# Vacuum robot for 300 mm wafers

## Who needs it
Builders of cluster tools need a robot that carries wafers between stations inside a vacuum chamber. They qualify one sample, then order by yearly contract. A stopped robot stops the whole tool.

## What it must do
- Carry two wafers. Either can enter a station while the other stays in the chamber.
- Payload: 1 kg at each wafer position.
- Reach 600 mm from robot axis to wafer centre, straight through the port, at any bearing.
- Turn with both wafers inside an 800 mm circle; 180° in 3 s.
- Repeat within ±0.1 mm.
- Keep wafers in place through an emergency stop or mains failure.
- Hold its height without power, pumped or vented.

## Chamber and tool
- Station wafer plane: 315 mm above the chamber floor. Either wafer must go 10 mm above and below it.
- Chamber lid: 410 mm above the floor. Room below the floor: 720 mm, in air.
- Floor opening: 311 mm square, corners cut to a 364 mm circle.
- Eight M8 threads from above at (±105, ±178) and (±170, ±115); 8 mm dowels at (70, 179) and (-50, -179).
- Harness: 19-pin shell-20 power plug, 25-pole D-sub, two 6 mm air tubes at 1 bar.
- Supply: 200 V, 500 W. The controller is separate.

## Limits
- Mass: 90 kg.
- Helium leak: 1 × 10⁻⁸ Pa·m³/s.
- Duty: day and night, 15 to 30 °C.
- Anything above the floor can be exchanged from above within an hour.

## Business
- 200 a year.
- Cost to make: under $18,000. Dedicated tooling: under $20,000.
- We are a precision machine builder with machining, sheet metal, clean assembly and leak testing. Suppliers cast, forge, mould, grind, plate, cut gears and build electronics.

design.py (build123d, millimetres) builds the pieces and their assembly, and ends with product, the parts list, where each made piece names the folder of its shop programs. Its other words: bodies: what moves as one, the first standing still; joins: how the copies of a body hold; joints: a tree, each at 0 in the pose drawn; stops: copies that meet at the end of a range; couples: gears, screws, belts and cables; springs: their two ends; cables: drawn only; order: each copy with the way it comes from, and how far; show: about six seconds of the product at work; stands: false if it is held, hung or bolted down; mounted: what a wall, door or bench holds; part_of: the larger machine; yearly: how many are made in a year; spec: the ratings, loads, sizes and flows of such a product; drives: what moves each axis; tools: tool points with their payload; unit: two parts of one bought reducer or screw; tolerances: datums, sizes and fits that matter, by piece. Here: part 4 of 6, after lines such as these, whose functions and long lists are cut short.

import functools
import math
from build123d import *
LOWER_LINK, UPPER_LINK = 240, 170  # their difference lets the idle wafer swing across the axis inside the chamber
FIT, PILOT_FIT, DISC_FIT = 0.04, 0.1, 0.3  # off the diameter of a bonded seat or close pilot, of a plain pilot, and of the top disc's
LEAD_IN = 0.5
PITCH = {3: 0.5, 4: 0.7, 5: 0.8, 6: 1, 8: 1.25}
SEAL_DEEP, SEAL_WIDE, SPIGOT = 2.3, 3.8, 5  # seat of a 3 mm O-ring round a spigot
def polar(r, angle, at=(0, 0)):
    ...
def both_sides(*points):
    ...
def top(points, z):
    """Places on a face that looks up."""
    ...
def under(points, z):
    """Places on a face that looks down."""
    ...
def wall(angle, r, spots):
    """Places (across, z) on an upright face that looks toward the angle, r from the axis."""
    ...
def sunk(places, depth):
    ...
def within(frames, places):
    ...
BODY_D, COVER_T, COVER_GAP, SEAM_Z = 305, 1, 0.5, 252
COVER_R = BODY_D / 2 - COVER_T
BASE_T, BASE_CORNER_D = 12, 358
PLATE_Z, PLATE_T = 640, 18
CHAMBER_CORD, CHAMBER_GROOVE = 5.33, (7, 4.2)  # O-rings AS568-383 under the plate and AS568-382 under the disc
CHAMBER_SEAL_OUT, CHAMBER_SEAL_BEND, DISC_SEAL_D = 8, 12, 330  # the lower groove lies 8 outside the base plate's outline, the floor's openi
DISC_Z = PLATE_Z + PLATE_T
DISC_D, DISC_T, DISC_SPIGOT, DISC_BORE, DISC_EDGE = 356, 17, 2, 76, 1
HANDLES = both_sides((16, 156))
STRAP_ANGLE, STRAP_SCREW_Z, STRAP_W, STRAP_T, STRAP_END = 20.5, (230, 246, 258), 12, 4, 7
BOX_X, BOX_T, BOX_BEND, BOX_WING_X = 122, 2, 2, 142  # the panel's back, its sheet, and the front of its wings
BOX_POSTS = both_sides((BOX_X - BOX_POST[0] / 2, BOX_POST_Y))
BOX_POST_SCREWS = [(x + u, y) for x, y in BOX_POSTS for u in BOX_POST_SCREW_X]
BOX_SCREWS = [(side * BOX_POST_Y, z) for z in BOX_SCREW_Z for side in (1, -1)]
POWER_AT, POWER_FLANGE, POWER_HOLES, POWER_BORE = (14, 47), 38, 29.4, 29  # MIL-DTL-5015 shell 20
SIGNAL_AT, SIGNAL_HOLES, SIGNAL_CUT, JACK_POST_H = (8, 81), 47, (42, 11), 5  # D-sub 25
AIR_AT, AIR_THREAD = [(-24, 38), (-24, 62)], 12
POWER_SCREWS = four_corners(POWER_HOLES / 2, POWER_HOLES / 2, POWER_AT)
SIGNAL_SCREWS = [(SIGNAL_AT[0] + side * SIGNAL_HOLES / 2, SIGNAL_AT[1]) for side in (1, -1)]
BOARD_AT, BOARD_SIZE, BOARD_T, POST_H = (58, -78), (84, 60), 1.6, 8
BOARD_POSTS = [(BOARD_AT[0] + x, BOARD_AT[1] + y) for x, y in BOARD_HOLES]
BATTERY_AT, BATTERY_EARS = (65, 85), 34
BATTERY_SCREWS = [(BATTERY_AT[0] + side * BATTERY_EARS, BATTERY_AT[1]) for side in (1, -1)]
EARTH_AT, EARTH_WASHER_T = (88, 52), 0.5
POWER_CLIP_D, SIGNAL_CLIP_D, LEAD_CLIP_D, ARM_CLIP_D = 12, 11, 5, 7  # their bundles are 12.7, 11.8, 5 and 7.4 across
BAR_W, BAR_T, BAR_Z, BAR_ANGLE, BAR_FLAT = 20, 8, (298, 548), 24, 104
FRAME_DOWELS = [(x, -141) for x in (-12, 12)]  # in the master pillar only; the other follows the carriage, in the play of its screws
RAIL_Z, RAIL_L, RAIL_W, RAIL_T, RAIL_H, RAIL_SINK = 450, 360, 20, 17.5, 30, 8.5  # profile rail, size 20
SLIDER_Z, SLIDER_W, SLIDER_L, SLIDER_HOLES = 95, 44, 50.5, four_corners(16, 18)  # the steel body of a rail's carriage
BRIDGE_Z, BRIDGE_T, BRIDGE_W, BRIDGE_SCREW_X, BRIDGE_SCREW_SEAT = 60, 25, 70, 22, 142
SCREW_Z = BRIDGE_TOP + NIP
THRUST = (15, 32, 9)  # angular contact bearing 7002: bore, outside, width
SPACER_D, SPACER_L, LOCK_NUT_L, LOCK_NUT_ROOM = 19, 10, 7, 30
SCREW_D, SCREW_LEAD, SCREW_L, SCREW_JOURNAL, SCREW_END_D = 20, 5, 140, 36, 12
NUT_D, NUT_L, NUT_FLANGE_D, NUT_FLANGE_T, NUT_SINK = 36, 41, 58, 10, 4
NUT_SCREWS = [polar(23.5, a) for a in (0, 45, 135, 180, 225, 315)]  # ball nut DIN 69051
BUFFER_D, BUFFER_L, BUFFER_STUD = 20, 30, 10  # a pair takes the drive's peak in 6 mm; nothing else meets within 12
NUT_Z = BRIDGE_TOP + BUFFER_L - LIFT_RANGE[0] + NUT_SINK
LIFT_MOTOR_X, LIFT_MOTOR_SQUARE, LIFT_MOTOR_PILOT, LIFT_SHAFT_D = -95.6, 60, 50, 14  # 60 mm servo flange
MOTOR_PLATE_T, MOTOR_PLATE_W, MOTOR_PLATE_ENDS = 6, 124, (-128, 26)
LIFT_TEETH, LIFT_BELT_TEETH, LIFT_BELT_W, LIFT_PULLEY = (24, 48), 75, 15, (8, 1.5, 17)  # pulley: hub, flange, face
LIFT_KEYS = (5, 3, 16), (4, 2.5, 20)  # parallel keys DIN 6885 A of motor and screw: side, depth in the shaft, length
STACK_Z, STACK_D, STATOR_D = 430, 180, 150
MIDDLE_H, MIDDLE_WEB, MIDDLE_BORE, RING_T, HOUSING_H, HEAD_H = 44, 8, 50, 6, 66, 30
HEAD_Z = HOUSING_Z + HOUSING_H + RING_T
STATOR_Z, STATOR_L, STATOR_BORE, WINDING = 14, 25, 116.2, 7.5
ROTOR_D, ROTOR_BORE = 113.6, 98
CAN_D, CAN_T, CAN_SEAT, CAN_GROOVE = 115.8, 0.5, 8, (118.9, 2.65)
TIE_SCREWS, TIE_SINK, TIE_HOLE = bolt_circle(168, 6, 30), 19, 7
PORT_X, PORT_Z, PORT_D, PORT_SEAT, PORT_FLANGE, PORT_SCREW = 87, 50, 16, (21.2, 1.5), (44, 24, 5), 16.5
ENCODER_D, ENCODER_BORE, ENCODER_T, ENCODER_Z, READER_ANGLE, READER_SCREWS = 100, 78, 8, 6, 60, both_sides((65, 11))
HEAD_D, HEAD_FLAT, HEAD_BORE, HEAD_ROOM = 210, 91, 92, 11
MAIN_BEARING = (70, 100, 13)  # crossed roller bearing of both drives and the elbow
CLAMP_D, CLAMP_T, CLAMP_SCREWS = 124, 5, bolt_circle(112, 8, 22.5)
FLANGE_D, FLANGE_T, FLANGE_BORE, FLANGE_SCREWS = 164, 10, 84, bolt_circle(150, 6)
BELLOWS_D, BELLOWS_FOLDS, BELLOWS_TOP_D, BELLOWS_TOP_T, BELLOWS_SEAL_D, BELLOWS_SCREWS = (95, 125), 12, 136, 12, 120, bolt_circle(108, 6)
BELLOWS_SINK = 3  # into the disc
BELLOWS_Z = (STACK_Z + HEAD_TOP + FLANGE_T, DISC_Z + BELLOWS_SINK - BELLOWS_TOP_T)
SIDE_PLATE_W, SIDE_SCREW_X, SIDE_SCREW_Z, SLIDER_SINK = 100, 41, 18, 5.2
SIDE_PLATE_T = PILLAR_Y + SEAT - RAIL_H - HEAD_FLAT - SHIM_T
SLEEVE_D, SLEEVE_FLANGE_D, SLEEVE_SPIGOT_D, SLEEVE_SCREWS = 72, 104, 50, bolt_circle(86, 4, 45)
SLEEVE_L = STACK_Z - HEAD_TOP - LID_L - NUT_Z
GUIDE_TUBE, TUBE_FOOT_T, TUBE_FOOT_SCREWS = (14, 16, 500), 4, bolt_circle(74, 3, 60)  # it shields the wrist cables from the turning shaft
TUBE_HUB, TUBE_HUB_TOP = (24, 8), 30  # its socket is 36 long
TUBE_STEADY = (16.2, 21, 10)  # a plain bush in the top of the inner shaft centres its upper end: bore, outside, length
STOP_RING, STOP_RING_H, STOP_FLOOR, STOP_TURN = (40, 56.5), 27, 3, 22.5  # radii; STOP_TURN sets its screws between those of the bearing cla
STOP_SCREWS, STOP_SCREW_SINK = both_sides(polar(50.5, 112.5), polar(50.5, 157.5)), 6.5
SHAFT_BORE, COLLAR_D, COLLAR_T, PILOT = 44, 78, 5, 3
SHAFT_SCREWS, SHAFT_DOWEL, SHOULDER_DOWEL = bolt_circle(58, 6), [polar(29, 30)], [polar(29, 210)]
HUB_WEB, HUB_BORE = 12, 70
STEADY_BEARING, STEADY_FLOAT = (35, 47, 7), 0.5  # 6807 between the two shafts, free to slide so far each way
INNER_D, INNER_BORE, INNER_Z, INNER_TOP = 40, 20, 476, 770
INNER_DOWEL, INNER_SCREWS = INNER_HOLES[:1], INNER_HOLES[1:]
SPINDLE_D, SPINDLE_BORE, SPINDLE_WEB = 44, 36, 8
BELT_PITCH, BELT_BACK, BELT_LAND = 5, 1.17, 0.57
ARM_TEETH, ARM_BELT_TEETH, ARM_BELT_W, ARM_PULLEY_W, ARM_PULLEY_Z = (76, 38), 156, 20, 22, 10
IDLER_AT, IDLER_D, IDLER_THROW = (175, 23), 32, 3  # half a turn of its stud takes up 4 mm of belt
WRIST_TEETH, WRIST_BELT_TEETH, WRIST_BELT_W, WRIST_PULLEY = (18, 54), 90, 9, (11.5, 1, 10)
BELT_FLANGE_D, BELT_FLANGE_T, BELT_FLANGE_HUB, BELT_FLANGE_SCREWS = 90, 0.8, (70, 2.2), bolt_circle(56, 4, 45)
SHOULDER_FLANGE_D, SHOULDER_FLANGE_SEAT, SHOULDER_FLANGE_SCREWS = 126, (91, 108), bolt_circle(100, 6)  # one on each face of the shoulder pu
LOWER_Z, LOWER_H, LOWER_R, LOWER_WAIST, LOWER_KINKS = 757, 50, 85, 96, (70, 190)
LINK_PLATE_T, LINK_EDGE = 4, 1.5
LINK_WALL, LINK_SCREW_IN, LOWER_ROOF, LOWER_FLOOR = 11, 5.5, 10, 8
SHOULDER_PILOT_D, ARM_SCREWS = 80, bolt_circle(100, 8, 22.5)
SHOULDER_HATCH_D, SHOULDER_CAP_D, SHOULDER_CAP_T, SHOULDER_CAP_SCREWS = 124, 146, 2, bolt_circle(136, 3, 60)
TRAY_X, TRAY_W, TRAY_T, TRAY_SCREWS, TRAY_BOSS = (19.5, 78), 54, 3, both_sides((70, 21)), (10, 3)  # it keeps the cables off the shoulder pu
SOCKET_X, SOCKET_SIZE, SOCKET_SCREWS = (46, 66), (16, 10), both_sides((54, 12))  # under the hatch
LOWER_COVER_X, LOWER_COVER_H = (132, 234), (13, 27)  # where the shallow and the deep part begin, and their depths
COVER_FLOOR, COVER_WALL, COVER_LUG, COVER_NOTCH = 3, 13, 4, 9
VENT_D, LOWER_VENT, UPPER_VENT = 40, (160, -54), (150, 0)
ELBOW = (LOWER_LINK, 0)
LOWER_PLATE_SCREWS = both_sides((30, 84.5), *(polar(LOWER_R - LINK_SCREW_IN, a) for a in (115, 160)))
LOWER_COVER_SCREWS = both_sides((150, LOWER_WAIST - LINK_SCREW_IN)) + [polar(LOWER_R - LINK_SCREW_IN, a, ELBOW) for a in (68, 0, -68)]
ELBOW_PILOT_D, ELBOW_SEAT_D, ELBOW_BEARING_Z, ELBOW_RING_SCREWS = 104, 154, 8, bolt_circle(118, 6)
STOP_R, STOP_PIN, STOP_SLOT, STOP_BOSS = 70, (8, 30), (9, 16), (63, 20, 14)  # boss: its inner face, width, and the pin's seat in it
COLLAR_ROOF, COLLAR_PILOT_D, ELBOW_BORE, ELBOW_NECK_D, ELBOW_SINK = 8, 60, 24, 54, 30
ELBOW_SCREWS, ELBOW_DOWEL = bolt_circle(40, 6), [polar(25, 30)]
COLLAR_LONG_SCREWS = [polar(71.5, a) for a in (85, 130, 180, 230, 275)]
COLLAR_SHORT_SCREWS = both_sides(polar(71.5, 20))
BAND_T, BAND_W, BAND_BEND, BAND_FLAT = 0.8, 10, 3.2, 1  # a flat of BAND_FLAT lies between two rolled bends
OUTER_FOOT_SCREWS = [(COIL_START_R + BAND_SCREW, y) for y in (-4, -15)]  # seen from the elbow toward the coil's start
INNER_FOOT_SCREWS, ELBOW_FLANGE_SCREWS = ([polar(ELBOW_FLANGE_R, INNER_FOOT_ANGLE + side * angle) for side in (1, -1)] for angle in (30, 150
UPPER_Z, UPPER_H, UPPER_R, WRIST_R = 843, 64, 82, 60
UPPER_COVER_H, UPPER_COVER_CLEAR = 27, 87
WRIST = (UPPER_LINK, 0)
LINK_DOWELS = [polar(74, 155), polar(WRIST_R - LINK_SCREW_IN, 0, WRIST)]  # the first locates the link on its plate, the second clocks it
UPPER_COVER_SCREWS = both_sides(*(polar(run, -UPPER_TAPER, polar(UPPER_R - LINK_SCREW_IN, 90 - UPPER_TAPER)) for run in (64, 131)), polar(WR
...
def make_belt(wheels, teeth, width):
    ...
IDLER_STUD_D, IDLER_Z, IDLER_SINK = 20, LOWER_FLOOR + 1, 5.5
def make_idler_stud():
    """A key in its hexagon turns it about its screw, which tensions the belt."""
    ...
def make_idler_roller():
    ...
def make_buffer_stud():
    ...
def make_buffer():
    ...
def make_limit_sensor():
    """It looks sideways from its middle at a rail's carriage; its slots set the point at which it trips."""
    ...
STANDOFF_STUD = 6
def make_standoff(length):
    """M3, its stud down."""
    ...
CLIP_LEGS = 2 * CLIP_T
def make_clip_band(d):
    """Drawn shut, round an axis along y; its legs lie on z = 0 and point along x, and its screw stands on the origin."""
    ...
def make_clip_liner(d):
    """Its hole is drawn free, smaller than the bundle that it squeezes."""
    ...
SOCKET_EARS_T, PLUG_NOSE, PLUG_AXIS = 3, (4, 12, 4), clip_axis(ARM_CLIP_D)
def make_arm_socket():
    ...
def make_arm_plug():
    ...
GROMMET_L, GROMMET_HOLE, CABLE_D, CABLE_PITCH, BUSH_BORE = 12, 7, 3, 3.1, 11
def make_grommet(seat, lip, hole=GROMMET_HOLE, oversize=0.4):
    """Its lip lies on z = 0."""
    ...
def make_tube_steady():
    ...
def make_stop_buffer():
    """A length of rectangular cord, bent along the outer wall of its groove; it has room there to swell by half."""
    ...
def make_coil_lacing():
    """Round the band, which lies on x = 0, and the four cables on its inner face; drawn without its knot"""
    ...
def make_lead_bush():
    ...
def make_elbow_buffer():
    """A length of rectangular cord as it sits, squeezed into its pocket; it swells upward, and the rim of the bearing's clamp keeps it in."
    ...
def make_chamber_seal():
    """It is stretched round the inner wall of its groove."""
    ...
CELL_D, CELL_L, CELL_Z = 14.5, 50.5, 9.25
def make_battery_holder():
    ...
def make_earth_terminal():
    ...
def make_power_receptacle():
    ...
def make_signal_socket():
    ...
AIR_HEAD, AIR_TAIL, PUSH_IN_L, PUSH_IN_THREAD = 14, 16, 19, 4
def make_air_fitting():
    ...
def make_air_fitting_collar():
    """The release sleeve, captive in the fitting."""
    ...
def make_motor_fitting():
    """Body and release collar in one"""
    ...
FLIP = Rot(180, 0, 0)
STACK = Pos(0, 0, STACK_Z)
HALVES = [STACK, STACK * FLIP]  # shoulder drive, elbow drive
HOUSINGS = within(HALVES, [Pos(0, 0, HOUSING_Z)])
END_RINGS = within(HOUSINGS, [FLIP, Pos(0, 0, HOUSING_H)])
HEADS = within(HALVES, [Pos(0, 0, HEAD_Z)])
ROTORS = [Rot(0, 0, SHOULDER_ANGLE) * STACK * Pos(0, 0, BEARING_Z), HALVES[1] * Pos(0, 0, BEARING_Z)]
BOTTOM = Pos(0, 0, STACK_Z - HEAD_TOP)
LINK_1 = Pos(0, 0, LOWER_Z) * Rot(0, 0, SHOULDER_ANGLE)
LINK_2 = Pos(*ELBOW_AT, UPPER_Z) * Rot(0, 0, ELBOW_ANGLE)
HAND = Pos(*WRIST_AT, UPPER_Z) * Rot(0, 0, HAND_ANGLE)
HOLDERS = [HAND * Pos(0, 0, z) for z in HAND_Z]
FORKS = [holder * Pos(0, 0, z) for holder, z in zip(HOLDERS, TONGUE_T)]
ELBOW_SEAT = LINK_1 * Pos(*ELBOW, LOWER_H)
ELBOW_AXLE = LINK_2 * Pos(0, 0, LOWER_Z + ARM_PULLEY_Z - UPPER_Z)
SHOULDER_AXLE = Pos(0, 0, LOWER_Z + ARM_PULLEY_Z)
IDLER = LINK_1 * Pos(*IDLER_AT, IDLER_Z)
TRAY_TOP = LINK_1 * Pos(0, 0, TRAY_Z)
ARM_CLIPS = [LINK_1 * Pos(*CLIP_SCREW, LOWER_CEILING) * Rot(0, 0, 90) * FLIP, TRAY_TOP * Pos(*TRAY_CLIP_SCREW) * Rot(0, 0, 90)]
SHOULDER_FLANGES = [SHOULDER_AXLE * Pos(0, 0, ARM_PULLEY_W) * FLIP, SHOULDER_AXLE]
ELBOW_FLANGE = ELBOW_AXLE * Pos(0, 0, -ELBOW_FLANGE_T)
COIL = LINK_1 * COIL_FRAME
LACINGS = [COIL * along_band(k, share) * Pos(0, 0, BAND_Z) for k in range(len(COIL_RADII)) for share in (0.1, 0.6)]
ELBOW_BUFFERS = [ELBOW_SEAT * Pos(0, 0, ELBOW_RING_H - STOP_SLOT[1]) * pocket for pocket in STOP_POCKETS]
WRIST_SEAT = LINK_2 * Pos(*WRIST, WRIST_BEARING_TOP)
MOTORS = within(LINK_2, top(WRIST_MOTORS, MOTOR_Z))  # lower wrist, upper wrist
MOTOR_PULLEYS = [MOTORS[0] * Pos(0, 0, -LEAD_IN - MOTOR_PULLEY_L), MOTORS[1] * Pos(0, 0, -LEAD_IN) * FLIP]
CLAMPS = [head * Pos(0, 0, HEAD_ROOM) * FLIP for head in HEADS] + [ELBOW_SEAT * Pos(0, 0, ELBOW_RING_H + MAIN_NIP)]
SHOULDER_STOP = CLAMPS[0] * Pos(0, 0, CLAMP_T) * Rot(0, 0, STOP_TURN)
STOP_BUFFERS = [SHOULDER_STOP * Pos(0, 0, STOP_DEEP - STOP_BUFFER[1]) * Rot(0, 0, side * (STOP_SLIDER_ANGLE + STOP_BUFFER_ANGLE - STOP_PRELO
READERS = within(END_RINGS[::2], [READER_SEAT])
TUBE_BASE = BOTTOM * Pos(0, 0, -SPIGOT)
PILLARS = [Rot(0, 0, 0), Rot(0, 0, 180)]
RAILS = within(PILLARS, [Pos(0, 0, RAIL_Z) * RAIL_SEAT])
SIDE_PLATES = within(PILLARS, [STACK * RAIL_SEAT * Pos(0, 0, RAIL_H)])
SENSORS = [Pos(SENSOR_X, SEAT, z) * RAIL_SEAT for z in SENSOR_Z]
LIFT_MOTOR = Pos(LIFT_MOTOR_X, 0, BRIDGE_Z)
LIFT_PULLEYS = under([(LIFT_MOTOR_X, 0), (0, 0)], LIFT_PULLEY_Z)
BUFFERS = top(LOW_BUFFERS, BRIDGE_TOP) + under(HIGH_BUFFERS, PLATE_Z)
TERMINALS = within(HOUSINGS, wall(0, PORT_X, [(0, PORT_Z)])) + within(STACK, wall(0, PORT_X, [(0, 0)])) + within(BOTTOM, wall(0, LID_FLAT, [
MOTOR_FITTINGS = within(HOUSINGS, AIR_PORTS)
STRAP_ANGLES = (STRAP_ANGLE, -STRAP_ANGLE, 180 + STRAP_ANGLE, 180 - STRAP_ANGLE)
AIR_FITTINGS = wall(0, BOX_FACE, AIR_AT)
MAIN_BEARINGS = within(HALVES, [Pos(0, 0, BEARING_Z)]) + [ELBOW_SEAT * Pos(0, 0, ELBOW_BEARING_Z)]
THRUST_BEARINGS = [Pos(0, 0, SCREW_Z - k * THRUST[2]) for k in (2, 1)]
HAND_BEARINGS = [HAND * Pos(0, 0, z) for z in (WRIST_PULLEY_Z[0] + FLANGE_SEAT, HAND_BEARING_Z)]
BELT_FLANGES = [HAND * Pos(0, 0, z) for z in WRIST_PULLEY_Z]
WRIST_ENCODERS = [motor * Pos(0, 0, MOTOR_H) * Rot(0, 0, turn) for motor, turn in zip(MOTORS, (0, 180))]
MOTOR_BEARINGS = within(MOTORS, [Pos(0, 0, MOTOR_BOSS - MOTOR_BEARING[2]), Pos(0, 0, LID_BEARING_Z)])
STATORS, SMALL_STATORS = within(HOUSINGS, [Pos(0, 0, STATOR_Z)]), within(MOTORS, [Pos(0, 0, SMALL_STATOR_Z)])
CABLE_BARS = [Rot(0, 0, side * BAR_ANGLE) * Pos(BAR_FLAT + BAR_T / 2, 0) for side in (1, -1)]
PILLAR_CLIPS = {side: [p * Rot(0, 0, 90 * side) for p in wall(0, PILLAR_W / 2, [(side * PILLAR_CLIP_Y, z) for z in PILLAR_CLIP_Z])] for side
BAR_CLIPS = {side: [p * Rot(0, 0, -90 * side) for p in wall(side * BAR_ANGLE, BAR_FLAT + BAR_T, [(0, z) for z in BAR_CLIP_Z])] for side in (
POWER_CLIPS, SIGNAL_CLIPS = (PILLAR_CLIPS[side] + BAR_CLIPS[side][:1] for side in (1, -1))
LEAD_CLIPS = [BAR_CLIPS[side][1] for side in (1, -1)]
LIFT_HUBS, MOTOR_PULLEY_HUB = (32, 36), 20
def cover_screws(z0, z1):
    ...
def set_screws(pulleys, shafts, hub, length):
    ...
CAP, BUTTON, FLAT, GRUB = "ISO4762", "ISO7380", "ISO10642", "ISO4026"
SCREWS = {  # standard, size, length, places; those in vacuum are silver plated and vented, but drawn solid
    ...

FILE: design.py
    "Lower cover screw": (BUTTON, 4, 6, cover_screws(*LOWER_COVER_Z)),
    "Upper cover screw": (BUTTON, 4, 6, cover_screws(*UPPER_COVER_Z)),
    "Board screw": (BUTTON, 3, 6, top(BOARD_POSTS, BASE_T + POST_H + BOARD_T)),
    "Box post screw": (CAP, 5, 16, under(BOX_POST_SCREWS, 5.5)),
    "Box screw": (BUTTON, 3, 8, wall(0, BOX_FACE, BOX_SCREWS)),
    "Pillar clip screw": (CAP, 5, 8, sunk(PILLAR_CLIPS[1] + PILLAR_CLIPS[-1], -CLIP_LEGS)),
    "Bar clip screw": (CAP, 5, 8, sunk(BAR_CLIPS[1] + BAR_CLIPS[-1], -CLIP_LEGS)),
    "Bar screw": (CAP, 5, 16, within(CABLE_BARS, wall(0, BAR_T / 2, BAR_SCREWS))),
    "Battery screw": (BUTTON, 3, 6, top(BATTERY_SCREWS, BASE_T + 2)),
    "Connector screw": (BUTTON, 3, 8, wall(0, BOX_FACE + 2, POWER_SCREWS)),
    "Earth screw": (BUTTON, 4, 10, top([EARTH_AT], BASE_T + 1 + EARTH_WASHER_T)),
    "Slider screw": (CAP, 5, 12, within(SIDE_PLATES, top(SIDE_PLATE_SLIDERS, SIDE_PLATE_T - SLIDER_SINK))),
    "Side plate screw": (CAP, 6, 25, within(SIDE_PLATES, under(SIDE_PLATE_SCREWS, 0))),
    "Tie screw": (CAP, 6, 100, within(HEADS, top(TIE_SCREWS, HEAD_H - TIE_SINK))),
    "Flange screw": (CAP, 5, 20, within(HEADS, top(FLANGE_SCREWS, HEAD_H + FLANGE_T))),
    "Bellows screw": (CAP, 5, 16, top(BELLOWS_SCREWS, DISC_Z + DISC_T - 5.5)),
    "Sleeve screw": (CAP, 5, 20, under(SLEEVE_SCREWS, NUT_Z + SLEEVE_L - FLANGE_T)),
    "Ball nut screw": (CAP, 6, 20, under(NUT_SCREWS, NUT_Z - NUT_FLANGE_T)),
    "Port screw": (CAP, 4, 12, within(TERMINALS, top(PORT_SCREWS, PORT_FLANGE[2]))),
    "Reader screw": (CAP, 3, 12, within(READERS, top(READER_SCREWS, READER_T - READER_SINK))),
    "Stop screw": (CAP, 5, 25, within(SHOULDER_STOP, top(STOP_SCREWS, STOP_RING_H - STOP_SCREW_SINK))),
    "Tube foot screw": (FLAT, 3, 10, within(TUBE_BASE, top(TUBE_FOOT_SCREWS, TUBE_FOOT_T))),
    "Clamp screw": (FLAT, 4, 12, within(CLAMPS, top(CLAMP_SCREWS, CLAMP_T)) + within(WRIST_SEAT, top(WRIST_CLAMP_SCREWS, CLAMP_T))),
    "Rotor screw": (CAP, 5, 20, within(ROTORS, under(SHAFT_SCREWS, -HUB_WEB))),
    "Inner shaft screw": (CAP, 4, 16, under(INNER_SCREWS, INNER_Z - SPINDLE_WEB) + within(SHOULDER_AXLE, top(INNER_SCREWS, PULLEY_WEB))),
    "Shoulder hub screw": (CAP, 5, 20, within(LINK_1, top(SHAFT_SCREWS, LOWER_FLOOR - 5.5))),
    "Arm screw": (FLAT, 5, 16, within(LINK_1, top(ARM_SCREWS, LOWER_FLOOR))),
    "Link plate screw": (FLAT, 4, 12, within(LINK_1, under(LOWER_PLATE_SCREWS, 0))),
    "Lower link screw": (CAP, 4, 16, within(LINK_1, under(LOWER_COVER_SCREWS, -COVER_LUG))),
    "Upper link screw": (CAP, 4, 16, within(LINK_2, under(UPPER_COVER_SCREWS, -COVER_LUG))),
    "Shoulder cap screw": (BUTTON, 3, 6, within(LINK_1, top(SHOULDER_CAP_SCREWS, LOWER_H + SHOULDER_CAP_T))),
    "Elbow ring screw": (CAP, 5, 20, within(ELBOW_SEAT, under(ELBOW_RING_SCREWS, -LOWER_ROOF))),
    "Idler screw, thread lock": (CAP, 5, 35, within(IDLER, under([(IDLER_THROW, 0)], IDLER_SINK))),
    "Tray screw": (BUTTON, 4, 10, within(TRAY_TOP, under(TRAY_SCREWS, -TRAY_T))),
    "Socket screw": (BUTTON, 3, 6, within(TRAY_TOP, top(SOCKET_SCREWS, SOCKET_EARS_T))),
    "Clip screw": (CAP, 5, 8, sunk(ARM_CLIPS, -CLIP_LEGS)),
    "Shoulder flange screw": (FLAT, 3, 8, within(SHOULDER_FLANGES, under(SHOULDER_FLANGE_SCREWS, -BELT_FLANGE_T))),
    "Elbow flange screw": (BUTTON, 3, 8, within(ELBOW_FLANGE, under(ELBOW_FLANGE_SCREWS, 0))),
    "Outer foot screw": (BUTTON, 3, 8, within(COIL, top(OUTER_FOOT_SCREWS, LOWER_FLOOR + BAND_T))),
    "Inner foot screw": (BUTTON, 3, 8, within(ELBOW_FLANGE, under(INNER_FOOT_SCREWS, -BAND_T))),
    "Elbow screw": (CAP, 5, 45, within(ELBOW_AXLE, under(ELBOW_SCREWS, ELBOW_SINK))),
    "Long collar screw": (FLAT, 4, 20, within(LINK_2, under(COLLAR_LONG_SCREWS, -COLLAR_ROOF))),
    "Short collar screw": (FLAT, 4, 12, within(LINK_2, under(COLLAR_SHORT_SCREWS, -COLLAR_ROOF))),
    "Wrist motor screw": (CAP, 3, 10, within(LINK_2, top(MOTOR_FIXINGS, UPPER_H - MOTOR_SCREW_SINK))),
    "Belt flange screw": (FLAT, 3, 8, within(BELT_FLANGES, under(BELT_FLANGE_SCREWS, -BELT_FLANGE_T))),
    "Wrist encoder screw": (FLAT, 3, 8, within(MOTORS, top(SMALL_ENCODER_SCREWS, MOTOR_H + SMALL_ENCODER_T))),
    "Wrist set screw, thread lock": (GRUB, 4, 6, set_screws(MOTOR_PULLEYS, 2 * MOTOR_BEARING[:1], WRIST_PULLEY[0], 6)),
    "Lower hand screw": (CAP, 4, 25, within(HOLDERS[0], top(LOWER_HAND_SCREWS, HOLDER_T[0] - 4.5))),
    "Upper hand screw": (CAP, 4, 20, within(HOLDERS[1], top(UPPER_HAND_SCREWS, HUB_POCKET_Z))),
    "Fork screw": (FLAT, 4, 12, within(FORKS, top(FORK_SCREWS, FORK_T + FORK_CLAMP_T))),
}
DOWELS = {  # diameter, length, places: z points out of the piece that holds the pin
    "Frame dowel": (5, 16, under(FRAME_DOWELS, BASE_T + 8) + top(FRAME_DOWELS, PLATE_Z - 8)),
    "Hub dowel": (4, 12, within(ROTORS, under(SHAFT_DOWEL, 6 - PILOT)) + within(LINK_1, top(SHOULDER_DOWEL, SHOULDER_SEAT - 6)) + within(ELBOW_AXLE, top(ELBOW_DOWEL, ELBOW_PULLEY_L - 6))),
    "Inner shaft dowel": (3, 10, under(INNER_DOWEL, INNER_Z + 5) + top(INNER_DOWEL, INNER_TOP - 5)),
    "Hand dowel": (3, 10, within(HAND, top(LOWER_HAND_DOWEL, WRIST_PULLEY_Z[0] + WRIST_PULLEY_L[0] - 5) + top(UPPER_HAND_DOWEL, WRIST_PULLEY_Z[1] + WRIST_PULLEY_L[1] - 5))),
    "Fork dowel": (3, 8, within(FORKS, top(FORK_DOWELS, -5.3))),
    "Link dowel": (4, 10, within(LINK_2, under(LINK_DOWELS, LINK_PLATE_T + 6.5))),
}
SEALS = {  # bore, cord, places
    "Housing seal": (STATOR_D, 3, within(END_RINGS, [Pos(0, 0, -SEAL_DEEP / 2), Pos(0, 0, RING_T + SEAL_DEEP / 2)])),
    "Can seal": (115, 2, within(END_RINGS, [Pos(0, 0, CAN_GROOVE[1] / 2)])),
    "Flange seal": (HEAD_BORE, 3, within(HEADS, [Pos(0, 0, HEAD_H - SEAL_DEEP / 2)])),
    "Port seal": (PORT_D, 2, sunk(TERMINALS, PORT_SEAT[1] / 2)),
    "Bellows seal": (BELLOWS_SEAL_D, 3, [Pos(0, 0, DISC_Z + BELLOWS_SINK - SEAL_DEEP / 2)]),
    "Disc seal": (DISC_SEAL_D, CHAMBER_CORD, [Pos(0, 0, DISC_Z - CHAMBER_GROOVE[1] / 2)]),
}
ARM_WHEELS = [(0, 0, pitch_r(ARM_TEETH[0])), (*ELBOW, pitch_r(ARM_TEETH[1])), (*IDLER_AT, -IDLER_D / 2 - BELT_BACK)]
LIFT_WHEELS = [(LIFT_MOTOR_X, 0, pitch_r(LIFT_TEETH[0])), (0, 0, pitch_r(LIFT_TEETH[1]))]
WRIST_SPAN = math.dist(WRIST, WRIST_MOTORS[0])
WRIST_WHEELS = [(0, 0, pitch_r(WRIST_TEETH[1])), (WRIST_SPAN, 0, pitch_r(WRIST_TEETH[0]))]
WRIST_BELTS = [LINK_2 * Pos(*WRIST, z) * Rot(0, 0, math.degrees(math.atan2(y, x - UPPER_LINK))) for (x, y), z in zip(WRIST_MOTORS, WRIST_BELT_Z)]


def at(places, piece):
    return [place * piece for place in places]


def screws(name):
    return at(SCREWS[name][3], make_screw(*SCREWS[name][:3]))


def dowels(name):
    return at(DOWELS[name][2], make_dowel(*DOWELS[name][:2]))


def seals(name):
    return at(SEALS[name][2], make_o_ring(*SEALS[name][:2]))


if __name__ == "__main__":
    assembly = Compound(children=[
        make_base_plate(),  # Base plate-1
        *at(PILLARS, make_pillar()),  # Pillar
        Pos(0, 0, PLATE_Z) * make_mounting_plate(),  # Mounting plate-1
        Pos(0, 0, DISC_Z) * make_top_disc(),  # Top disc-1
        Pos(0, 0, PLATE_Z + CHAMBER_GROOVE[1] - CHAMBER_CORD / 2) * make_chamber_seal(),  # Chamber seal-1
        *at(top(HANDLES, DISC_Z), make_handle()),  # Handle
        *at(PILLARS, make_upper_cover()),  # Upper cover
        make_front_cover(),  # Front cover-1
        PILLARS[1] * make_rear_cover(),  # Rear cover-1
        *at([wall(a, math.sqrt(COVER_R**2 - (STRAP_W / 2) ** 2), [(0, SEAM_Z)])[0] * Rot(0, 0, 90) for a in STRAP_ANGLES], make_seam_strap()),  # Seam strap
        make_connector_box(),  # Connector box-1
        wall(0, BOX_FACE, [POWER_AT])[0] * make_power_receptacle(),  # Power receptacle-1
        wall(0, BOX_FACE, [SIGNAL_AT])[0] * make_signal_socket(),  # Signal socket-1
        *at(AIR_FITTINGS, make_air_fitting()),  # Air fitting
        *at(AIR_FITTINGS, make_air_fitting_collar()),  # Air fitting collar
        *at(sunk(AIR_FITTINGS, BOX_T + 2.5), make_nut(AIR_THREAD, 15, 2.5)),  # Air fitting nut
        *at(wall(0, BOX_FACE + 1, SIGNAL_SCREWS), make_standoff(JACK_POST_H)),  # Jack post
        *at(wall(0, BOX_X - 2.4, POWER_SCREWS + SIGNAL_SCREWS), make_nut(3, 5.5, 2.4)),  # Connector nut
        *at(top(BOX_POSTS, BASE_T), make_box_post()),  # Box post
        *at(top(BOARD_POSTS, BASE_T), make_standoff(POST_H)),  # Standoff
        *at(CABLE_BARS, make_cable_bar()),  # Cable bar
        *at(POWER_CLIPS, make_clip_band(POWER_CLIP_D)),  # Power clip band
        *at(POWER_CLIPS, make_clip_liner(POWER_CLIP_D)),  # Power clip liner
        *at(SIGNAL_CLIPS, make_clip_band(SIGNAL_CLIP_D)),  # Signal clip band
        *at(SIGNAL_CLIPS, make_clip_liner(SIGNAL_CLIP_D)),  # Signal clip liner
        *at(LEAD_CLIPS, make_clip_band(LEAD_CLIP_D)),  # Lead clip band
        *at(LEAD_CLIPS, make_clip_liner(LEAD_CLIP_D)),  # Lead clip liner
        Pos(*BOARD_AT, BASE_T + POST_H) * make_junction_board(),  # Junction board-1
        Pos(*BATTERY_AT, BASE_T) * make_battery_holder(),  # Battery holder-1
        Pos(BATTERY_AT[0] - CELL_L / 2, BATTERY_AT[1], BASE_T + CELL_Z) * Rot(0, 90, 0) * revolved(ring_section(0, CELL_D, 0, CELL_L, LEAD_IN)),  # Backup cell-1
        Pos(*EARTH_AT, BASE_T) * make_earth_terminal(),  # Earth terminal-1
        Pos(*EARTH_AT, BASE_T + 1) * revolved(ring_section(4.3, 8, 0, EARTH_WASHER_T)),  # Earth washer-1
        *at(RAILS, make_rail()),  # Rail
        *at(within(SIDE_PLATES, top([(0, SLIDER_Z), (0, -SLIDER_Z)], -RAIL_H)), make_rail_carriage()),  # Rail carriage
        *at(SENSORS, make_limit_sensor()),  # Limit sensor
        *at(BUFFERS, make_buffer_stud()),  # Buffer stud
        *at(BUFFERS, make_buffer()),  # Buffer
        Pos(0, 0, BRIDGE_Z) * make_screw_bridge(),  # Screw bridge-1
        *at(THRUST_BEARINGS, make_bearing_ring(THRUST, True)),  # Thrust bearing outer ring
        *at(THRUST_BEARINGS, make_bearing_ring(THRUST, False)),  # Thrust bearing inner ring
        Pos(0, 0, SCREW_Z) * make_bearing_cap(),  # Bearing cap-1
        Pos(0, 0, SCREW_Z) * make_ball_screw(),  # Ball screw-1
        Pos(0, 0, NUT_Z) * make_ball_nut(),  # Ball nut-1
        THRUST_BEARINGS[0] * Pos(0, 0, -SPACER_L) * make_screw_spacer(),  # Screw spacer-1
        THRUST_BEARINGS[0] * Pos(0, 0, -SPACER_L - LOCK_NUT_L) * make_nut(THRUST[0], 22, LOCK_NUT_L),  # Lock nut-1
        Pos(0, 0, BRIDGE_Z - MOTOR_PLATE_T) * make_motor_plate(),  # Motor plate-1
        LIFT_MOTOR * make_lift_motor(),  # Lift motor-1
        LIFT_MOTOR * make_lift_motor_shaft(),  # Lift motor shaft-1
        LIFT_PULLEYS[0] * make_pulley(LIFT_TEETH[0], LIFT_SHAFT_D, LIFT_HUBS[0], 5, LIFT_PULLEY, LIFT_KEYS[0]),  # Lift motor pulley-1
        LIFT_PULLEYS[1] * make_pulley(LIFT_TEETH[1], SCREW_END_D, LIFT_HUBS[1], 5, LIFT_PULLEY, LIFT_KEYS[1]),  # Ball screw pulley-1
        LIFT_MOTOR * KEY_SEATS[0] * make_key(0),  # Lift motor key-1
        Pos(0, 0, SCREW_Z) * KEY_SEATS[1] * make_key(1),  # Ball screw key-1
        Pos(0, 0, LIFT_PULLEY_Z - sum(LIFT_PULLEY[:2]) - LIFT_PULLEY[2] / 2) * make_belt(LIFT_WHEELS, LIFT_BELT_TEETH, LIFT_BELT_W),  # Lift belt-1
        Pos(0, 0, NUT_Z) * make_nut_sleeve(),  # Nut sleeve-1
        BOTTOM * make_bottom_lid(),  # Bottom lid-1
        TUBE_BASE * make_tube_foot(),  # Tube foot-1
        TUBE_BASE * Pos(0, 0, TUBE_SEAT) * make_guide_tube(),  # Guide tube-1
        TUBE_BASE * Pos(0, 0, -TUBE_HUB[1]) * FLIP * make_grommet(GUIDE_TUBE[0], GUIDE_TUBE[0] + 4),  # Tube grommet-1
        TUBE_BASE * Pos(0, 0, TUBE_SEAT + GUIDE_TUBE[2]) * make_grommet(*GUIDE_TUBE[:2], BUSH_BORE, FIT),  # Tube bush-1
        Pos(0, 0, INNER_TOP - TUBE_STEADY[2]) * make_tube_steady(),  # Tube steady-1
        *at(SIDE_PLATES, make_side_plate()),  # Side plate
        *at(within(SIDE_PLATES, top(both_sides((0, HEAD_Z + SIDE_SCREW_Z)), SIDE_PLATE_T)), make_side_shim()),  # Side shim
        STACK * make_middle_housing(),  # Middle housing-1
        *at(HOUSINGS, make_motor_housing()),  # Motor housing
        *at(END_RINGS, make_end_ring()),  # End ring
        *at(sunk(HOUSINGS, (CAN_L - HOUSING_H) / 2), make_can()),  # Can
        *at(STATORS, make_stator(STATOR_D, STATOR_BORE, STATOR_L, 36)),  # Drive stator
        *at(STATORS, make_windings(STATOR_D, STATOR_BORE, STATOR_L, WINDING, 3, 36)),  # Drive windings
        *at(STATORS, make_rotor(ROTOR_D, ROTOR_BORE, STATOR_L, 42)),  # Drive rotor
        *at(TERMINALS, make_terminal()),  # Hermetic terminal
        *at(MOTOR_FITTINGS, make_motor_fitting()),  # Motor fitting
        *at(HEADS, make_bearing_head()),  # Bearing head
        *at(MAIN_BEARINGS, make_bearing_ring(MAIN_BEARING, True)),  # Main bearing outer ring
        *at(MAIN_BEARINGS, make_bearing_ring(MAIN_BEARING, False)),  # Main bearing inner ring
        *at(CLAMPS, make_bearing_clamp()),  # Bearing clamp
        SHOULDER_STOP * make_shoulder_stop(),  # Shoulder stop-1
        SHOULDER_STOP * make_stop_slider(),  # Stop slider-1
        *at(STOP_BUFFERS, make_stop_buffer()),  # Stop buffer
        *at(ROTORS, make_rotor_hub()),  # Rotor hub
        *at(HALVES, revolved(ring_section(ENCODER_BORE, ENCODER_D, ENCODER_Z, ENCODER_Z + ENCODER_T, LEAD_IN))),  # Encoder ring
        *at(READERS, make_encoder_reader()),  # Encoder reader
        HEADS[0] * Pos(0, 0, HEAD_H) * make_bellows_foot(),  # Bellows foot-1

        Pos(0, 0, BELLOWS_Z[0]) * make_bellows(),  # Bellows-1
        Pos(0, 0, BELLOWS_Z[1]) * make_bellows_top(),  # Bellows top-1
        ROTORS[0] * make_outer_shaft(),  # Outer shaft-1
        ROTORS[1] * make_inner_spindle(),  # Inner spindle-1
        Pos(0, 0, INNER_Z) * make_inner_shaft(),  # Inner shaft-1
        Pos(0, 0, INNER_Z + INNER_SHOULDER) * make_bearing_ring(STEADY_BEARING, True),  # Steady bearing outer ring-1
        Pos(0, 0, INNER_Z + INNER_SHOULDER) * make_bearing_ring(STEADY_BEARING, False),  # Steady bearing inner ring-1
        LINK_1 * make_shoulder_hub(),  # Shoulder hub-1
        SHOULDER_AXLE * make_shoulder_pulley(),  # Shoulder pulley-1
        *at(SHOULDER_FLANGES, make_shoulder_flange()),  # Shoulder flange
        LINK_1 * make_lower_link_plate(),  # Lower link plate-1
        LINK_1 * make_lower_link(),  # Lower link-1
        LINK_1 * make_lower_link_cover(),  # Lower link cover-1
        LINK_1 * Pos(0, 0, LOWER_H) * make_shoulder_cap(),  # Shoulder cap-1
        LINK_1 * Pos(0, 0, ARM_PULLEY_Z + ARM_PULLEY_W / 2) * make_belt(ARM_WHEELS, ARM_BELT_TEETH, ARM_BELT_W),  # Elbow belt-1
        IDLER * make_idler_stud(),  # Idler stud-1
        IDLER * make_idler_roller(),  # Idler roller-1
        *at(ARM_CLIPS, make_clip_band(ARM_CLIP_D)),  # Clip band
        *at(ARM_CLIPS, make_clip_liner(ARM_CLIP_D)),  # Clip liner
        COIL * make_coil_band(),  # Coil band-1
        *at(LACINGS, make_coil_lacing()),  # Coil lacing
        TRAY_TOP * Pos(0, 0, -TRAY_T) * make_cable_tray(),  # Cable tray-1
        TRAY_TOP * make_arm_socket(),  # Arm socket-1
        TRAY_TOP * make_arm_plug(),  # Arm plug-1
        LINK_2 * Pos(0, 0, PILOT) * make_grommet(ELBOW_BORE, ELBOW_BORE + 4),  # Elbow grommet-1
        *at(ELBOW_BUFFERS, make_elbow_buffer()),  # Elbow buffer
        ELBOW_SEAT * make_elbow_ring(),  # Elbow ring-1
        ELBOW_AXLE * make_elbow_pulley(),  # Elbow pulley-1
        ELBOW_FLANGE * make_elbow_flange(),  # Elbow flange-1
        LINK_2 * make_elbow_collar(),  # Elbow collar-1
        LINK_2 * make_upper_link_plate(),  # Upper link plate-1
        LINK_2 * make_upper_link(),  # Upper link-1
        LINK_2 * make_upper_link_cover(),  # Upper link cover-1
        *at([LINK_1 * Pos(*LOWER_VENT, -LOWER_COVER_H[0]), LINK_2 * Pos(*UPPER_VENT, -UPPER_COVER_H)], revolved(ring_section(0, VENT_D - FIT, 0, COVER_FLOOR, 0.3))),  # Vent filter
        *at(MOTORS, make_wrist_motor_housing()),  # Wrist motor housing
        *at(MOTORS, make_wrist_motor_lid()),  # Wrist motor lid
        *at(MOTORS, make_wrist_motor_shaft()),  # Wrist motor shaft
        *at(SMALL_STATORS, make_stator(SMALL_STATOR_D, SMALL_GAP_D, SMALL_STATOR_L, 18)),  # Wrist stator
        *at(SMALL_STATORS, make_windings(SMALL_STATOR_D, SMALL_GAP_D, SMALL_STATOR_L, SMALL_WINDING, 2, 18)),  # Wrist windings
        *at(SMALL_STATORS, make_rotor(SMALL_GAP_D - 1.2, SMALL_ROTOR_BORE, SMALL_STATOR_L, 20)),  # Wrist rotor
        *at(MOTOR_BEARINGS, make_bearing_ring(MOTOR_BEARING, True)),  # Motor bearing outer ring
        *at(MOTOR_BEARINGS, make_bearing_ring(MOTOR_BEARING, False)),  # Motor bearing inner ring
        *at(sunk(MOTORS, MOTOR_WAVE[3] - MOTOR_H), make_wave_washer(*MOTOR_WAVE)),  # Motor wave washer
        *at(within(MOTORS, top([polar(*THERMISTOR_AT)], MOTOR_H)), make_lead_bush()),  # Lead bush
        *at(MOTORS, make_motor_plug()),  # Motor plug
        *at(WRIST_ENCODERS, make_wrist_encoder()),  # Wrist encoder
        *at(sunk(MOTORS, LEAD_IN - MOTOR_H), revolved(ring_section(0, 6, 0, 2))),  # Encoder magnet
        *at(MOTOR_PULLEYS, make_pulley(WRIST_TEETH[0], MOTOR_BEARING[0], MOTOR_PULLEY_HUB, 4, WRIST_PULLEY)),  # Wrist motor pulley
        *at(WRIST_BELTS, make_belt(WRIST_WHEELS, WRIST_BELT_TEETH, WRIST_BELT_W)),  # Wrist belt
        WRIST_SEAT * Pos(0, 0, -WRIST_BEARING[2]) * make_bearing_ring(WRIST_BEARING, True),  # Wrist bearing outer ring-1
        WRIST_SEAT * Pos(0, 0, -WRIST_BEARING[2]) * make_bearing_ring(WRIST_BEARING, False),  # Wrist bearing inner ring-1
        WRIST_SEAT * make_wrist_clamp(),  # Wrist clamp-1
        *at(HAND_BEARINGS, make_bearing_ring(HAND_BEARING, True)),  # Hand bearing outer ring
        *at(HAND_BEARINGS, make_bearing_ring(HAND_BEARING, False)),  # Hand bearing inner ring
        HAND * Pos(0, 0, WRIST_PULLEY_Z[0]) * make_lower_wrist_pulley(),  # Lower wrist pulley-1
        HAND * Pos(0, 0, WRIST_PULLEY_Z[1]) * make_upper_wrist_pulley(),  # Upper wrist pulley-1
        HAND * Pos(0, 0, HAND_SPACER_Z) * make_hand_spacer(),  # Hand spacer-1
        HAND_BEARINGS[1] * Pos(0, 0, HAND_BEARING[2]) * make_wave_washer(*HAND_WAVE),  # Hand wave washer-1
        *at(BELT_FLANGES, make_belt_flange()),  # Belt flange
        HOLDERS[0] * make_lower_holder(),  # Lower holder-1
        HOLDERS[1] * make_upper_holder(),  # Upper holder-1
        *at(FORKS, make_fork()),  # Fork
        *at(sunk(FORKS, -FORK_T), make_fork_clamp()),  # Fork clamp
        *at(within(FORKS, top(PADS, FORK_T)), make_wafer_pad()),  # Wafer pad
        *screws("Base screw"),  # Base screw
        *screws("Plate screw"),  # Plate screw
        *screws("Disc screw"),  # Disc screw
        *screws("Handle screw"),  # Handle screw
        *screws("Bridge screw"),  # Bridge screw
        *screws("Rail screw"),  # Rail screw
        *screws("Sensor screw"),  # Sensor screw
        *screws("Cap screw"),  # Cap screw
        *screws("Motor plate screw"),  # Motor plate screw
        *screws("Lift motor screw"),  # Lift motor screw
        *screws("Lift set screw, thread lock"),  # Lift set screw, thread lock
        *screws("Lower cover screw"),  # Lower cover screw
        *screws("Upper cover screw"),  # Upper cover screw
        *screws("Board screw"),  # Board screw
        *screws("Box post screw"),  # Box post screw
        *screws("Box screw"),  # Box screw
        *screws("Pillar clip screw"),  # Pillar clip screw
        *screws("Bar clip screw"),  # Bar clip screw
        *screws("Bar screw"),  # Bar screw
        *screws("Battery screw"),  # Battery screw
        *screws("Connector screw"),  # Connector screw
        *screws("Earth screw"),  # Earth screw
        *screws("Slider screw"),  # Slider screw
        *screws("Side plate screw"),  # Side plate screw
        *screws("Tie screw"),  # Tie screw
        *screws("Flange screw"),  # Flange screw
        *screws("Bellows screw"),  # Bellows screw
        *screws("Sleeve screw"),  # Sleeve screw
        *screws("Ball nut screw"),  # Ball nut screw
        *screws("Port screw"),  # Port screw
        *screws("Reader screw"),  # Reader screw
        *screws("Stop screw"),  # Stop screw
        *screws("Tube foot screw"),  # Tube foot screw
        *screws("Clamp screw"),  # Clamp screw
        *screws("Rotor screw"),  # Rotor screw
        *screws("Inner shaft screw"),  # Inner shaft screw
        *screws("Shoulder hub screw"),  # Shoulder hub screw
        *screws("Arm screw"),  # Arm screw
        *screws("Link plate screw"),  # Link plate screw
        *screws("Lower link screw"),  # Lower link screw
        *screws("Upper link screw"),  # Upper link screw
        *screws("Shoulder cap screw"),  # Shoulder cap screw
        *screws("Elbow ring screw"),  # Elbow ring screw
        *screws("Idler screw, thread lock"),  # Idler screw, thread lock
        *screws("Tray screw"),  # Tray screw
        *screws("Socket screw"),  # Socket screw
        *screws("Clip screw"),  # Clip screw
        *screws("Shoulder flange screw"),  # Shoulder flange screw
        *screws("Elbow flange screw"),  # Elbow flange screw
        *screws("Outer foot screw"),  # Outer foot screw
        *screws("Inner foot screw"),  # Inner foot screw
        *screws("Elbow screw"),  # Elbow screw
        *screws("Long collar screw"),  # Long collar screw
        *screws("Short collar screw"),  # Short collar screw
        *screws("Wrist motor screw"),  # Wrist motor screw
        *screws("Belt flange screw"),  # Belt flange screw
        *screws("Wrist encoder screw"),  # Wrist encoder screw
        *screws("Wrist set screw, thread lock"),  # Wrist set screw, thread lock
        *screws("Lower hand screw"),  # Lower hand screw
        *screws("Upper hand screw"),  # Upper hand screw
        *screws("Fork screw"),  # Fork screw
        *dowels("Frame dowel"),  # Frame dowel
        *dowels("Hub dowel"),  # Hub dowel
        *dowels("Inner shaft dowel"),  # Inner shaft dowel
        *dowels("Hand dowel"),  # Hand dowel
        *dowels("Fork dowel"),  # Fork dowel
        *at(within(LINK_2, under([(STOP_R, 0)], 0)), make_dowel(*STOP_PIN)),  # Elbow stop pin
        *dowels("Link dowel"),  # Link dowel
        *seals("Housing seal"),  # Housing seal
        *seals("Can seal"),  # Can seal
        *seals("Flange seal"),  # Flange seal
        *seals("Port seal"),  # Port seal
        *seals("Bellows seal"),  # Bellows seal
        *seals("Disc seal"),  # Disc seal
    ])


# ======== The product

def copies(name, *numbers):
    return [f"{name}-{k}" for k in numbers or (1,)]


def batch(name, share=0, shares=1):
    """The copies of a screw, dowel or seal; or one of several equal shares of them."""
    count = len((SCREWS | DOWELS | SEALS)[name][-1]) // shares
    return copies(name, *range(share * count + 1, (share + 1) * count + 1))


def point(frame, x=0, y=0, z=0):
    return [round(v, 3) for v in (frame * Pos(x, y, z)).position]


def heading(frame, x=0, y=0, z=1):
    return [round(v, 5) for v in (frame * Pos(x, y, z)).position - frame.position]


def made(material, finish, *names):
    return {name: {"folder": name.lower().replace(" ", "_"), "material": material, "finish": finish} for name in names}


def bought(what, material, finish, grams, threads=()):
    return {"bought": what, "material": material, "finish": finish, "grams": grams, **({"threads": list(threads)} if threads else {})}


def thread(d, start, end, male=False, pitch=None):
    return {"male": male, "d": d, "pitch": pitch or PITCH[d], "from": list(start), "to": list(end)}


def bearing(name, what, grams):
    return {f"{name} {ring} ring": bought(what, "bearing steel", "ground steel", round(share * grams, 1)) for ring, share in (("outer", 0.57), ("inner", 0.43))}


def clip(name, d, rubber, grams):
    what = f"P-clip {d} mm, band 12 wide, {rubber}-lined stainless steel, M5"
    return {f"{name} band": bought(what, "stainless steel 304", "stainless steel", grams[0]), f"{name} liner": bought(what, f"rubber {rubber}", "black rubber", grams[1])}


def pulley(teeth, width, bore, hub_d, screw, hub, kind, grams):
    return bought(f"timing pulley HTD 5M, {teeth} teeth, {width} mm belt, bore {bore}, {kind}", "aluminium 6061", "aluminium", grams, [thread(screw, (bore / 2, 0, hub / 2), (hub_d / 2, 0, hub / 2))])


def standoff(length, grams):
    threads = [thread(3, (0, 0, -0.75), (0, 0, -STANDOFF_STUD), True), thread(3, (0, 0, length), (0, 0, 2))]
    return bought(f"male-female hexagon standoff M3 x {length} + {STANDOFF_STUD}, 5.5 across flats, brass", "brass", "brass", grams, threads)


def belt(teeth, width, kind, grams):
    return bought(f"timing belt HTD 5M, 5 mm pitch, {width} wide, endless, {teeth * BELT_PITCH} long, {teeth} teeth, {kind}", "rubber", "black rubber", grams) | {"flexible": True}


DRIVE_MOTOR = "frameless direct drive torque motor 150 x 25, bore 98, for a can, 9 N m, peak 25 N m, 200 V 2.5 A"
WRIST_MOTOR = "frameless torque motor 60 x 10, bore 33, for vacuum, with thermistor, 0.5 N m, peak 1.4 N m, 48 V 1.5 A"
SERVO = "AC servo motor 200 W, 0.64 N m, peak 1.9 N m, 3000 rpm, 200 V 1.6 A, with 24 V brake 1.27 N m and absolute encoder"
BALL_SCREW = "ball screw and nut 20 x 5, thread 140 long, 15.2 kN"
PROFILE_RAIL = "profile rail and carriage 20, standard, 360 long, 17.8 kN"
RING_ENCODER = "optical encoder ring and reader 100, bore 78, absolute 23 bit, for vacuum, 5 V"
SHAFT_ENCODER = "magnetic encoder with shaft magnet, absolute 17 bit, multi-turn, thermistor input, for vacuum, 5 V"
WELDED_BELLOWS = "edge-welded vacuum bellows 95 x 125 with flanges, stroke 72"
RUBBER_BUFFER = "polyurethane rubber buffer 20 x 30, 90 Shore A, stud M6 x 10"
BELT_IDLER = "flanged belt idler 32 with ball bearings on an eccentric stud, vacuum grease"
BULKHEAD = "push-in bulkhead fitting M12 x 1, 6 mm tube, 10 bar"
ALUMINIUM, STAINLESS = "aluminium 6061-T6", "stainless steel 304"

PIECES = {
    **made(ALUMINIUM, "aluminium", "Base plate", "Pillar", "Top disc", "Screw bridge", "Motor plate", "Nut sleeve", "Bottom lid", "Side plate", "Middle housing", "Motor housing",
           "Tube foot", "Bearing head", "Rotor hub", "Shoulder hub", "Shoulder pulley", "Lower link plate", "Lower link", "Lower link cover", "Elbow pulley", "Elbow collar",
           "Upper link plate", "Upper link", "Upper link cover", "Wrist motor housing", "Wrist motor lid", "Lower wrist pulley", "Upper wrist pulley", "Lower holder", "Upper holder", "Fork clamp",
           "Hand spacer", "Belt flange", "Shoulder flange", "Box post", "Cable bar"),
    **made("aluminium 7075-T6", "aluminium", "Shoulder stop"),
    **made(ALUMINIUM, "nickel", "Mounting plate", "Elbow ring"),
    **made("aluminium 5052-H32", "aluminium", "Shoulder cap"),
    **made("stainless spring steel 301", "stainless steel", "Coil band"),
    **made(STAINLESS, "polished stainless steel", "Upper cover", "Front cover", "Rear cover", "Outer shaft", "Fork"),
    **made(STAINLESS, "stainless steel", "Seam strap", "Connector box", "End ring", "Can", "Bearing clamp", "Wrist clamp", "Inner spindle", "Inner shaft", "Bearing cap", "Screw spacer", "Wrist motor shaft", "Guide tube",
           "Stop slider", "Cable tray", "Elbow flange"),
    **made("structural steel S355", "zinc steel", "Handle"),
    **made("structural steel S355", "ground steel", "Side shim"),
    **made("rubber FKM", "black rubber", "Wafer pad"),
    **made("FR4", "green", "Junction board"),
    "Power receptacle": bought("circular power receptacle MIL-DTL-5015 shell 20, 19 pins, 250 V 13 A", "aluminium", "dark olive paint", 45),
    "Signal socket": bought("D-sub socket, 25 pins, 3 A", "steel and polyester", "black plastic", 12),
    "Air fitting": bought(BULKHEAD, "brass", "nickel", 18, [thread(AIR_THREAD, (0, 0, 0), (0, 0, -AIR_TAIL), True, 1)]),
    "Air fitting collar": bought(BULKHEAD, "acetal", "#e8581c plastic", 1),
    "Air fitting nut": bought("hex lock nut M12x1, 15 across flats, 2.5 high", "brass", "nickel", 2, [thread(AIR_THREAD, (0, 0, 0), (0, 0, 2.5), pitch=1)]),
    "Motor fitting": bought("push-in pneumatic fitting M5, 6 mm tube, straight, 10 bar", "brass", "nickel", 11, [thread(5, (0, 0, 0), (0, 0, -PUSH_IN_THREAD), True)]),
    "Standoff": standoff(POST_H, 1.8),
    "Jack post": standoff(JACK_POST_H, 1.3),
    "Connector nut": {"bought": "ISO4032 M3", "finish": "stainless steel"},
    "Battery holder": bought("battery holder 1 x AA with spring contacts, leads and plug", "PP", "black plastic", 5),
    "Backup cell": bought("lithium primary cell ER14505, 3.6 V, for the encoders' turn count", "steel", "purple plastic", 18),
    "Earth terminal": bought("ring terminal M4, 1.5 mm2", "copper", "tin", 1),
    "Earth washer": bought("serrated lock washer M4, DIN 6798 A, 4.3 x 8 x 0.5", "stainless steel", "stainless steel", 0.15),
    **clip("Power clip", POWER_CLIP_D, "EPDM", (6.7, 1)),
    **clip("Signal clip", SIGNAL_CLIP_D, "EPDM", (6.4, 0.9)),
    **clip("Lead clip", LEAD_CLIP_D, "EPDM", (4.5, 0.5)),
    **clip("Clip", ARM_CLIP_D, "FKM", (5, 0.9)),
    "Coil lacing": bought("PTFE lacing tape 2.2 x 0.3, a spot tie", "PTFE", "white plastic", 0.05),
    "Arm socket": bought("rectangular vacuum socket with ears and cable grip, 19 pins, 60 V 5 A", "PEEK", "beige plastic", 5),
    "Arm plug": bought("rectangular vacuum plug, keyed, with cable grip, 19 pins, 60 V 5 A", "PEEK", "beige plastic", 3),
    "Motor plug": bought("miniature vacuum plug and socket, keyed, 4 pins, 60 V 5 A", "PEEK", "beige plastic", 1.3),
    "Elbow grommet": bought("slit cable grommet for a bore of 24, hole 7", "rubber FKM", "black rubber", 11),
    "Tube grommet": bought("slit cable grommet for a bore of 14, hole 7", "rubber FKM", "black rubber", 3),
    "Tube bush": bought("flanged cable bush for a bore of 14, hole 11", "PTFE", "white plastic", 2),
    "Tube steady": bought("plain bush 16 x 21 x 10, dry running, for vacuum", "PEEK", "beige plastic", 1.9),
    "Lead bush": bought("flanged cable bush for a bore of 2.5, hole 1.2", "PTFE", "white plastic", 0.03),
    "Stop buffer": bought("rectangular rubber cord 10 x 20, 90 Shore A, 74 long", "rubber FKM", "black rubber", 27),
    "Elbow buffer": bought("rectangular rubber cord 12 x 15, 90 Shore A, 27 long", "rubber FKM", "black rubber", 9),
    "Elbow stop pin": bought("hardened dowel pin 8 m6 x 30, martensitic stainless steel C1, ISO 8734", "stainless steel 420", "stainless steel", 12),
    "Chamber seal": bought("O-ring AS568-383, 355 x 5.33", "rubber FKM", "black rubber", 47),
    "Hand wave washer": bought("wave washer 31 x 36.5 x 0.4 for a bearing of 37, free height 3.5, 80 N at 2", "stainless spring steel 1.4310", "stainless steel", 0.9) | {"flexible": True},
    "Motor wave washer": bought("wave washer 12.5 x 15.7 x 0.15 for a bearing of 16, free height 1.8, 15 N at 1", "stainless spring steel 1.4310", "stainless steel", 0.1) | {"flexible": True},
    "Lift motor key": bought("parallel key DIN 6885 A, 5 x 5 x 16", "steel C45", "bright steel", 2.9),
    "Ball screw key": bought("parallel key DIN 6885 A, 4 x 4 x 20", "steel C45", "bright steel", 2.4),
    "Rail": bought(PROFILE_RAIL, "bearing steel", "ground steel", 795),
    "Rail carriage": bought(PROFILE_RAIL, "bearing steel", "ground steel", 300, [thread(5, (x, y, RAIL_H), (x, y, RAIL_H - 6)) for x, y in SLIDER_HOLES]),
    "Limit sensor": bought("inductive proximity sensor 12 x 12 x 30, side face, range 4 mm, 24 V, normally closed", "PBT", "yellow plastic", 8),
    "Buffer stud": bought(RUBBER_BUFFER, "zinc steel", "zinc steel", 7, [thread(6, (0, 0, 0), (0, 0, -BUFFER_STUD), True)]),
    "Buffer": bought(RUBBER_BUFFER, "polyurethane rubber", "black rubber", 10),
    "Ball screw": bought(BALL_SCREW, "bearing steel", "bright steel", 390, [thread(THRUST[0], (0, 0, -SCREW_JOURNAL), (0, 0, 12 - SCREW_JOURNAL), True, 1)]),
    "Ball nut": bought(BALL_SCREW, "bearing steel", "grey steel", 338),
    "Lock nut": bought("self-locking bearing nut M15x1, 22 across flats", "steel", "blackened steel", 13, [thread(THRUST[0], (0, 0, 0), (0, 0, LOCK_NUT_L), pitch=1)]),
    "Lift motor": bought(SERVO, "aluminium", "black paint", 1420),
    "Lift motor shaft": bought(SERVO, "steel", "bright steel", 80),
    "Lift motor pulley": pulley(LIFT_TEETH[0], LIFT_BELT_W, LIFT_SHAFT_D, LIFT_HUBS[0], 5, LIFT_PULLEY[0], "with keyway", 60),
    "Ball screw pulley": pulley(LIFT_TEETH[1], LIFT_BELT_W, SCREW_END_D, LIFT_HUBS[1], 5, LIFT_PULLEY[0], "with keyway", 240),
    "Wrist motor pulley": pulley(WRIST_TEETH[0], WRIST_BELT_W, MOTOR_BEARING[0], MOTOR_PULLEY_HUB, 4, WRIST_PULLEY[0], "zero-gap grooves", 25),
    "Lift belt": belt(LIFT_BELT_TEETH, LIFT_BELT_W, "glass cords", 19),
    "Elbow belt": belt(ARM_BELT_TEETH, ARM_BELT_W, "low-outgassing fluoroelastomer, glass cords", 52),
    "Wrist belt": belt(WRIST_BELT_TEETH, WRIST_BELT_W, "low-outgassing fluoroelastomer, glass cords", 14),
    "Drive stator": bought(DRIVE_MOTOR, "laminated silicon steel", "steel", 877),
    "Drive windings": bought(DRIVE_MOTOR, "copper, potted", "copper", 710),
    "Drive rotor": bought(DRIVE_MOTOR, "steel ring with neodymium magnets", "nickel", 560),
    "Wrist stator": bought(WRIST_MOTOR, "laminated silicon steel", "steel", 68),
    "Wrist windings": bought(WRIST_MOTOR, "copper, potted", "copper", 70),
    "Wrist rotor": bought(WRIST_MOTOR, "steel ring with neodymium magnets", "nickel", 54),
    "Hermetic terminal": bought("hermetic feedthrough with keyed plugs, up to 19 pins, 250 V 8 A", "stainless steel 304", "stainless steel", 60),
    "Encoder ring": bought(RING_ENCODER, "stainless steel", "bright steel", 190),
    "Encoder reader": bought(RING_ENCODER, "aluminium", "black paint", 20),
    "Wrist encoder": bought(SHAFT_ENCODER, "ceramic and aluminium", "green", 8),
    "Encoder magnet": bought(SHAFT_ENCODER, "samarium cobalt", "nickel", 0.5),
    "Bellows foot": bought(WELDED_BELLOWS, "stainless steel 316", "stainless steel", 1270),
    "Bellows": bought(WELDED_BELLOWS, "stainless steel 316", "stainless steel", 150) | {"flexible": True},
    "Bellows top": bought(WELDED_BELLOWS, "stainless steel 316", "stainless steel", 820, [thread(5, (x, y, BELLOWS_TOP_T), (x, y, BELLOWS_TOP_T - BELLOWS_THREAD)) for x, y in BELLOWS_SCREWS]),
    "Idler stud": bought(BELT_IDLER, "stainless steel", "stainless steel", 80),
    "Idler roller": bought(BELT_IDLER, "stainless steel", "bright steel", 90),
    "Vent filter": bought("framed sintered stainless fibre filter disc 40 x 3, retains 0.1 micron in gas", "stainless steel", "grey steel", 12),
    **bearing("Thrust bearing", "angular contact ball bearing 7002, 15 x 32 x 9, 6.1 kN", 30),
    **bearing("Main bearing", "crossed roller bearing 70 x 100 x 13, split outer ring, non-contact FKM seals, vacuum grease, 27.7 kN", 350),
    **bearing("Wrist bearing", "crossed roller bearing 60 x 90 x 13, split outer ring, non-contact FKM seals, vacuum grease, 24.3 kN", 300),
    **bearing("Steady bearing", "thin section ball bearing 6807, 35 x 47 x 7, vacuum grease, 4.7 kN", 29),
    **bearing("Hand bearing", "thin section ball bearing 6805, 25 x 37 x 7, non-contact FKM seals, vacuum grease, 4.3 kN", 22),
    **bearing("Motor bearing", "open ball bearing 8 x 16 x 4, radial clearance C4, vacuum grease, 1.3 kN", 3),
    **{name: {"bought": f"{standard} M{size}x{length}", "finish": "stainless steel"} for name, (standard, size, length, _) in SCREWS.items()},
    **{name: {"bought": f"ISO2338 {d}x{length}"} for name, (d, length, _) in DOWELS.items()},
    **{name: {"bought": f"ORING {bore}x{cord}", "material": "rubber FKM"} for name, (bore, cord, _) in SEALS.items()},
}


def wrist_rotor(k):
    return [f"{name}-{k}" for name in ("Wrist motor shaft", "Wrist rotor", "Encoder magnet", "Wrist motor pulley", "Wrist set screw, thread lock")] + copies("Motor bearing inner ring", 2 * k - 1, 2 * k)


def fork(k):
    return [f"Fork-{k}", f"Fork clamp-{k}", f"Hand dowel-{k}", f"Belt flange-{k}", *copies("Wafer pad", *range(4 * k - 3, 4 * k + 1)),
            *(copy for name in ("Fork screw", "Fork dowel", "Belt flange screw") for copy in batch(name, k - 1, 2))]


def drive_rotor(k):
    return [f"{name}-{k}" for name in ("Rotor hub", "Drive rotor", "Encoder ring", "Main bearing inner ring", "Hub dowel")] + batch("Rotor screw", k - 1, 2)


def pairs(*names):
    return [copy for name in names for copy in copies(name, 1, 2)]


def ones(*names):
    return [f"{name}-1" for name in names]


def batches(*names):
    return [copy for name in names for copy in batch(name)]


def clips(name, k):
    return [f"{name} band-{k}", f"{name} liner-{k}"]


ALL_LACINGS = copies("Coil lacing", *range(1, len(LACINGS) + 1))

BODIES = {
    "frame": ones("Base plate"),
    "lift motor": ones("Lift motor shaft", "Lift motor pulley", "Lift motor key", "Lift set screw, thread lock"),
    "ball screw": ones("Ball screw", "Screw spacer", "Lock nut", "Ball screw pulley", "Ball screw key") + ["Lift set screw, thread lock-2"] + pairs("Thrust bearing inner ring"),
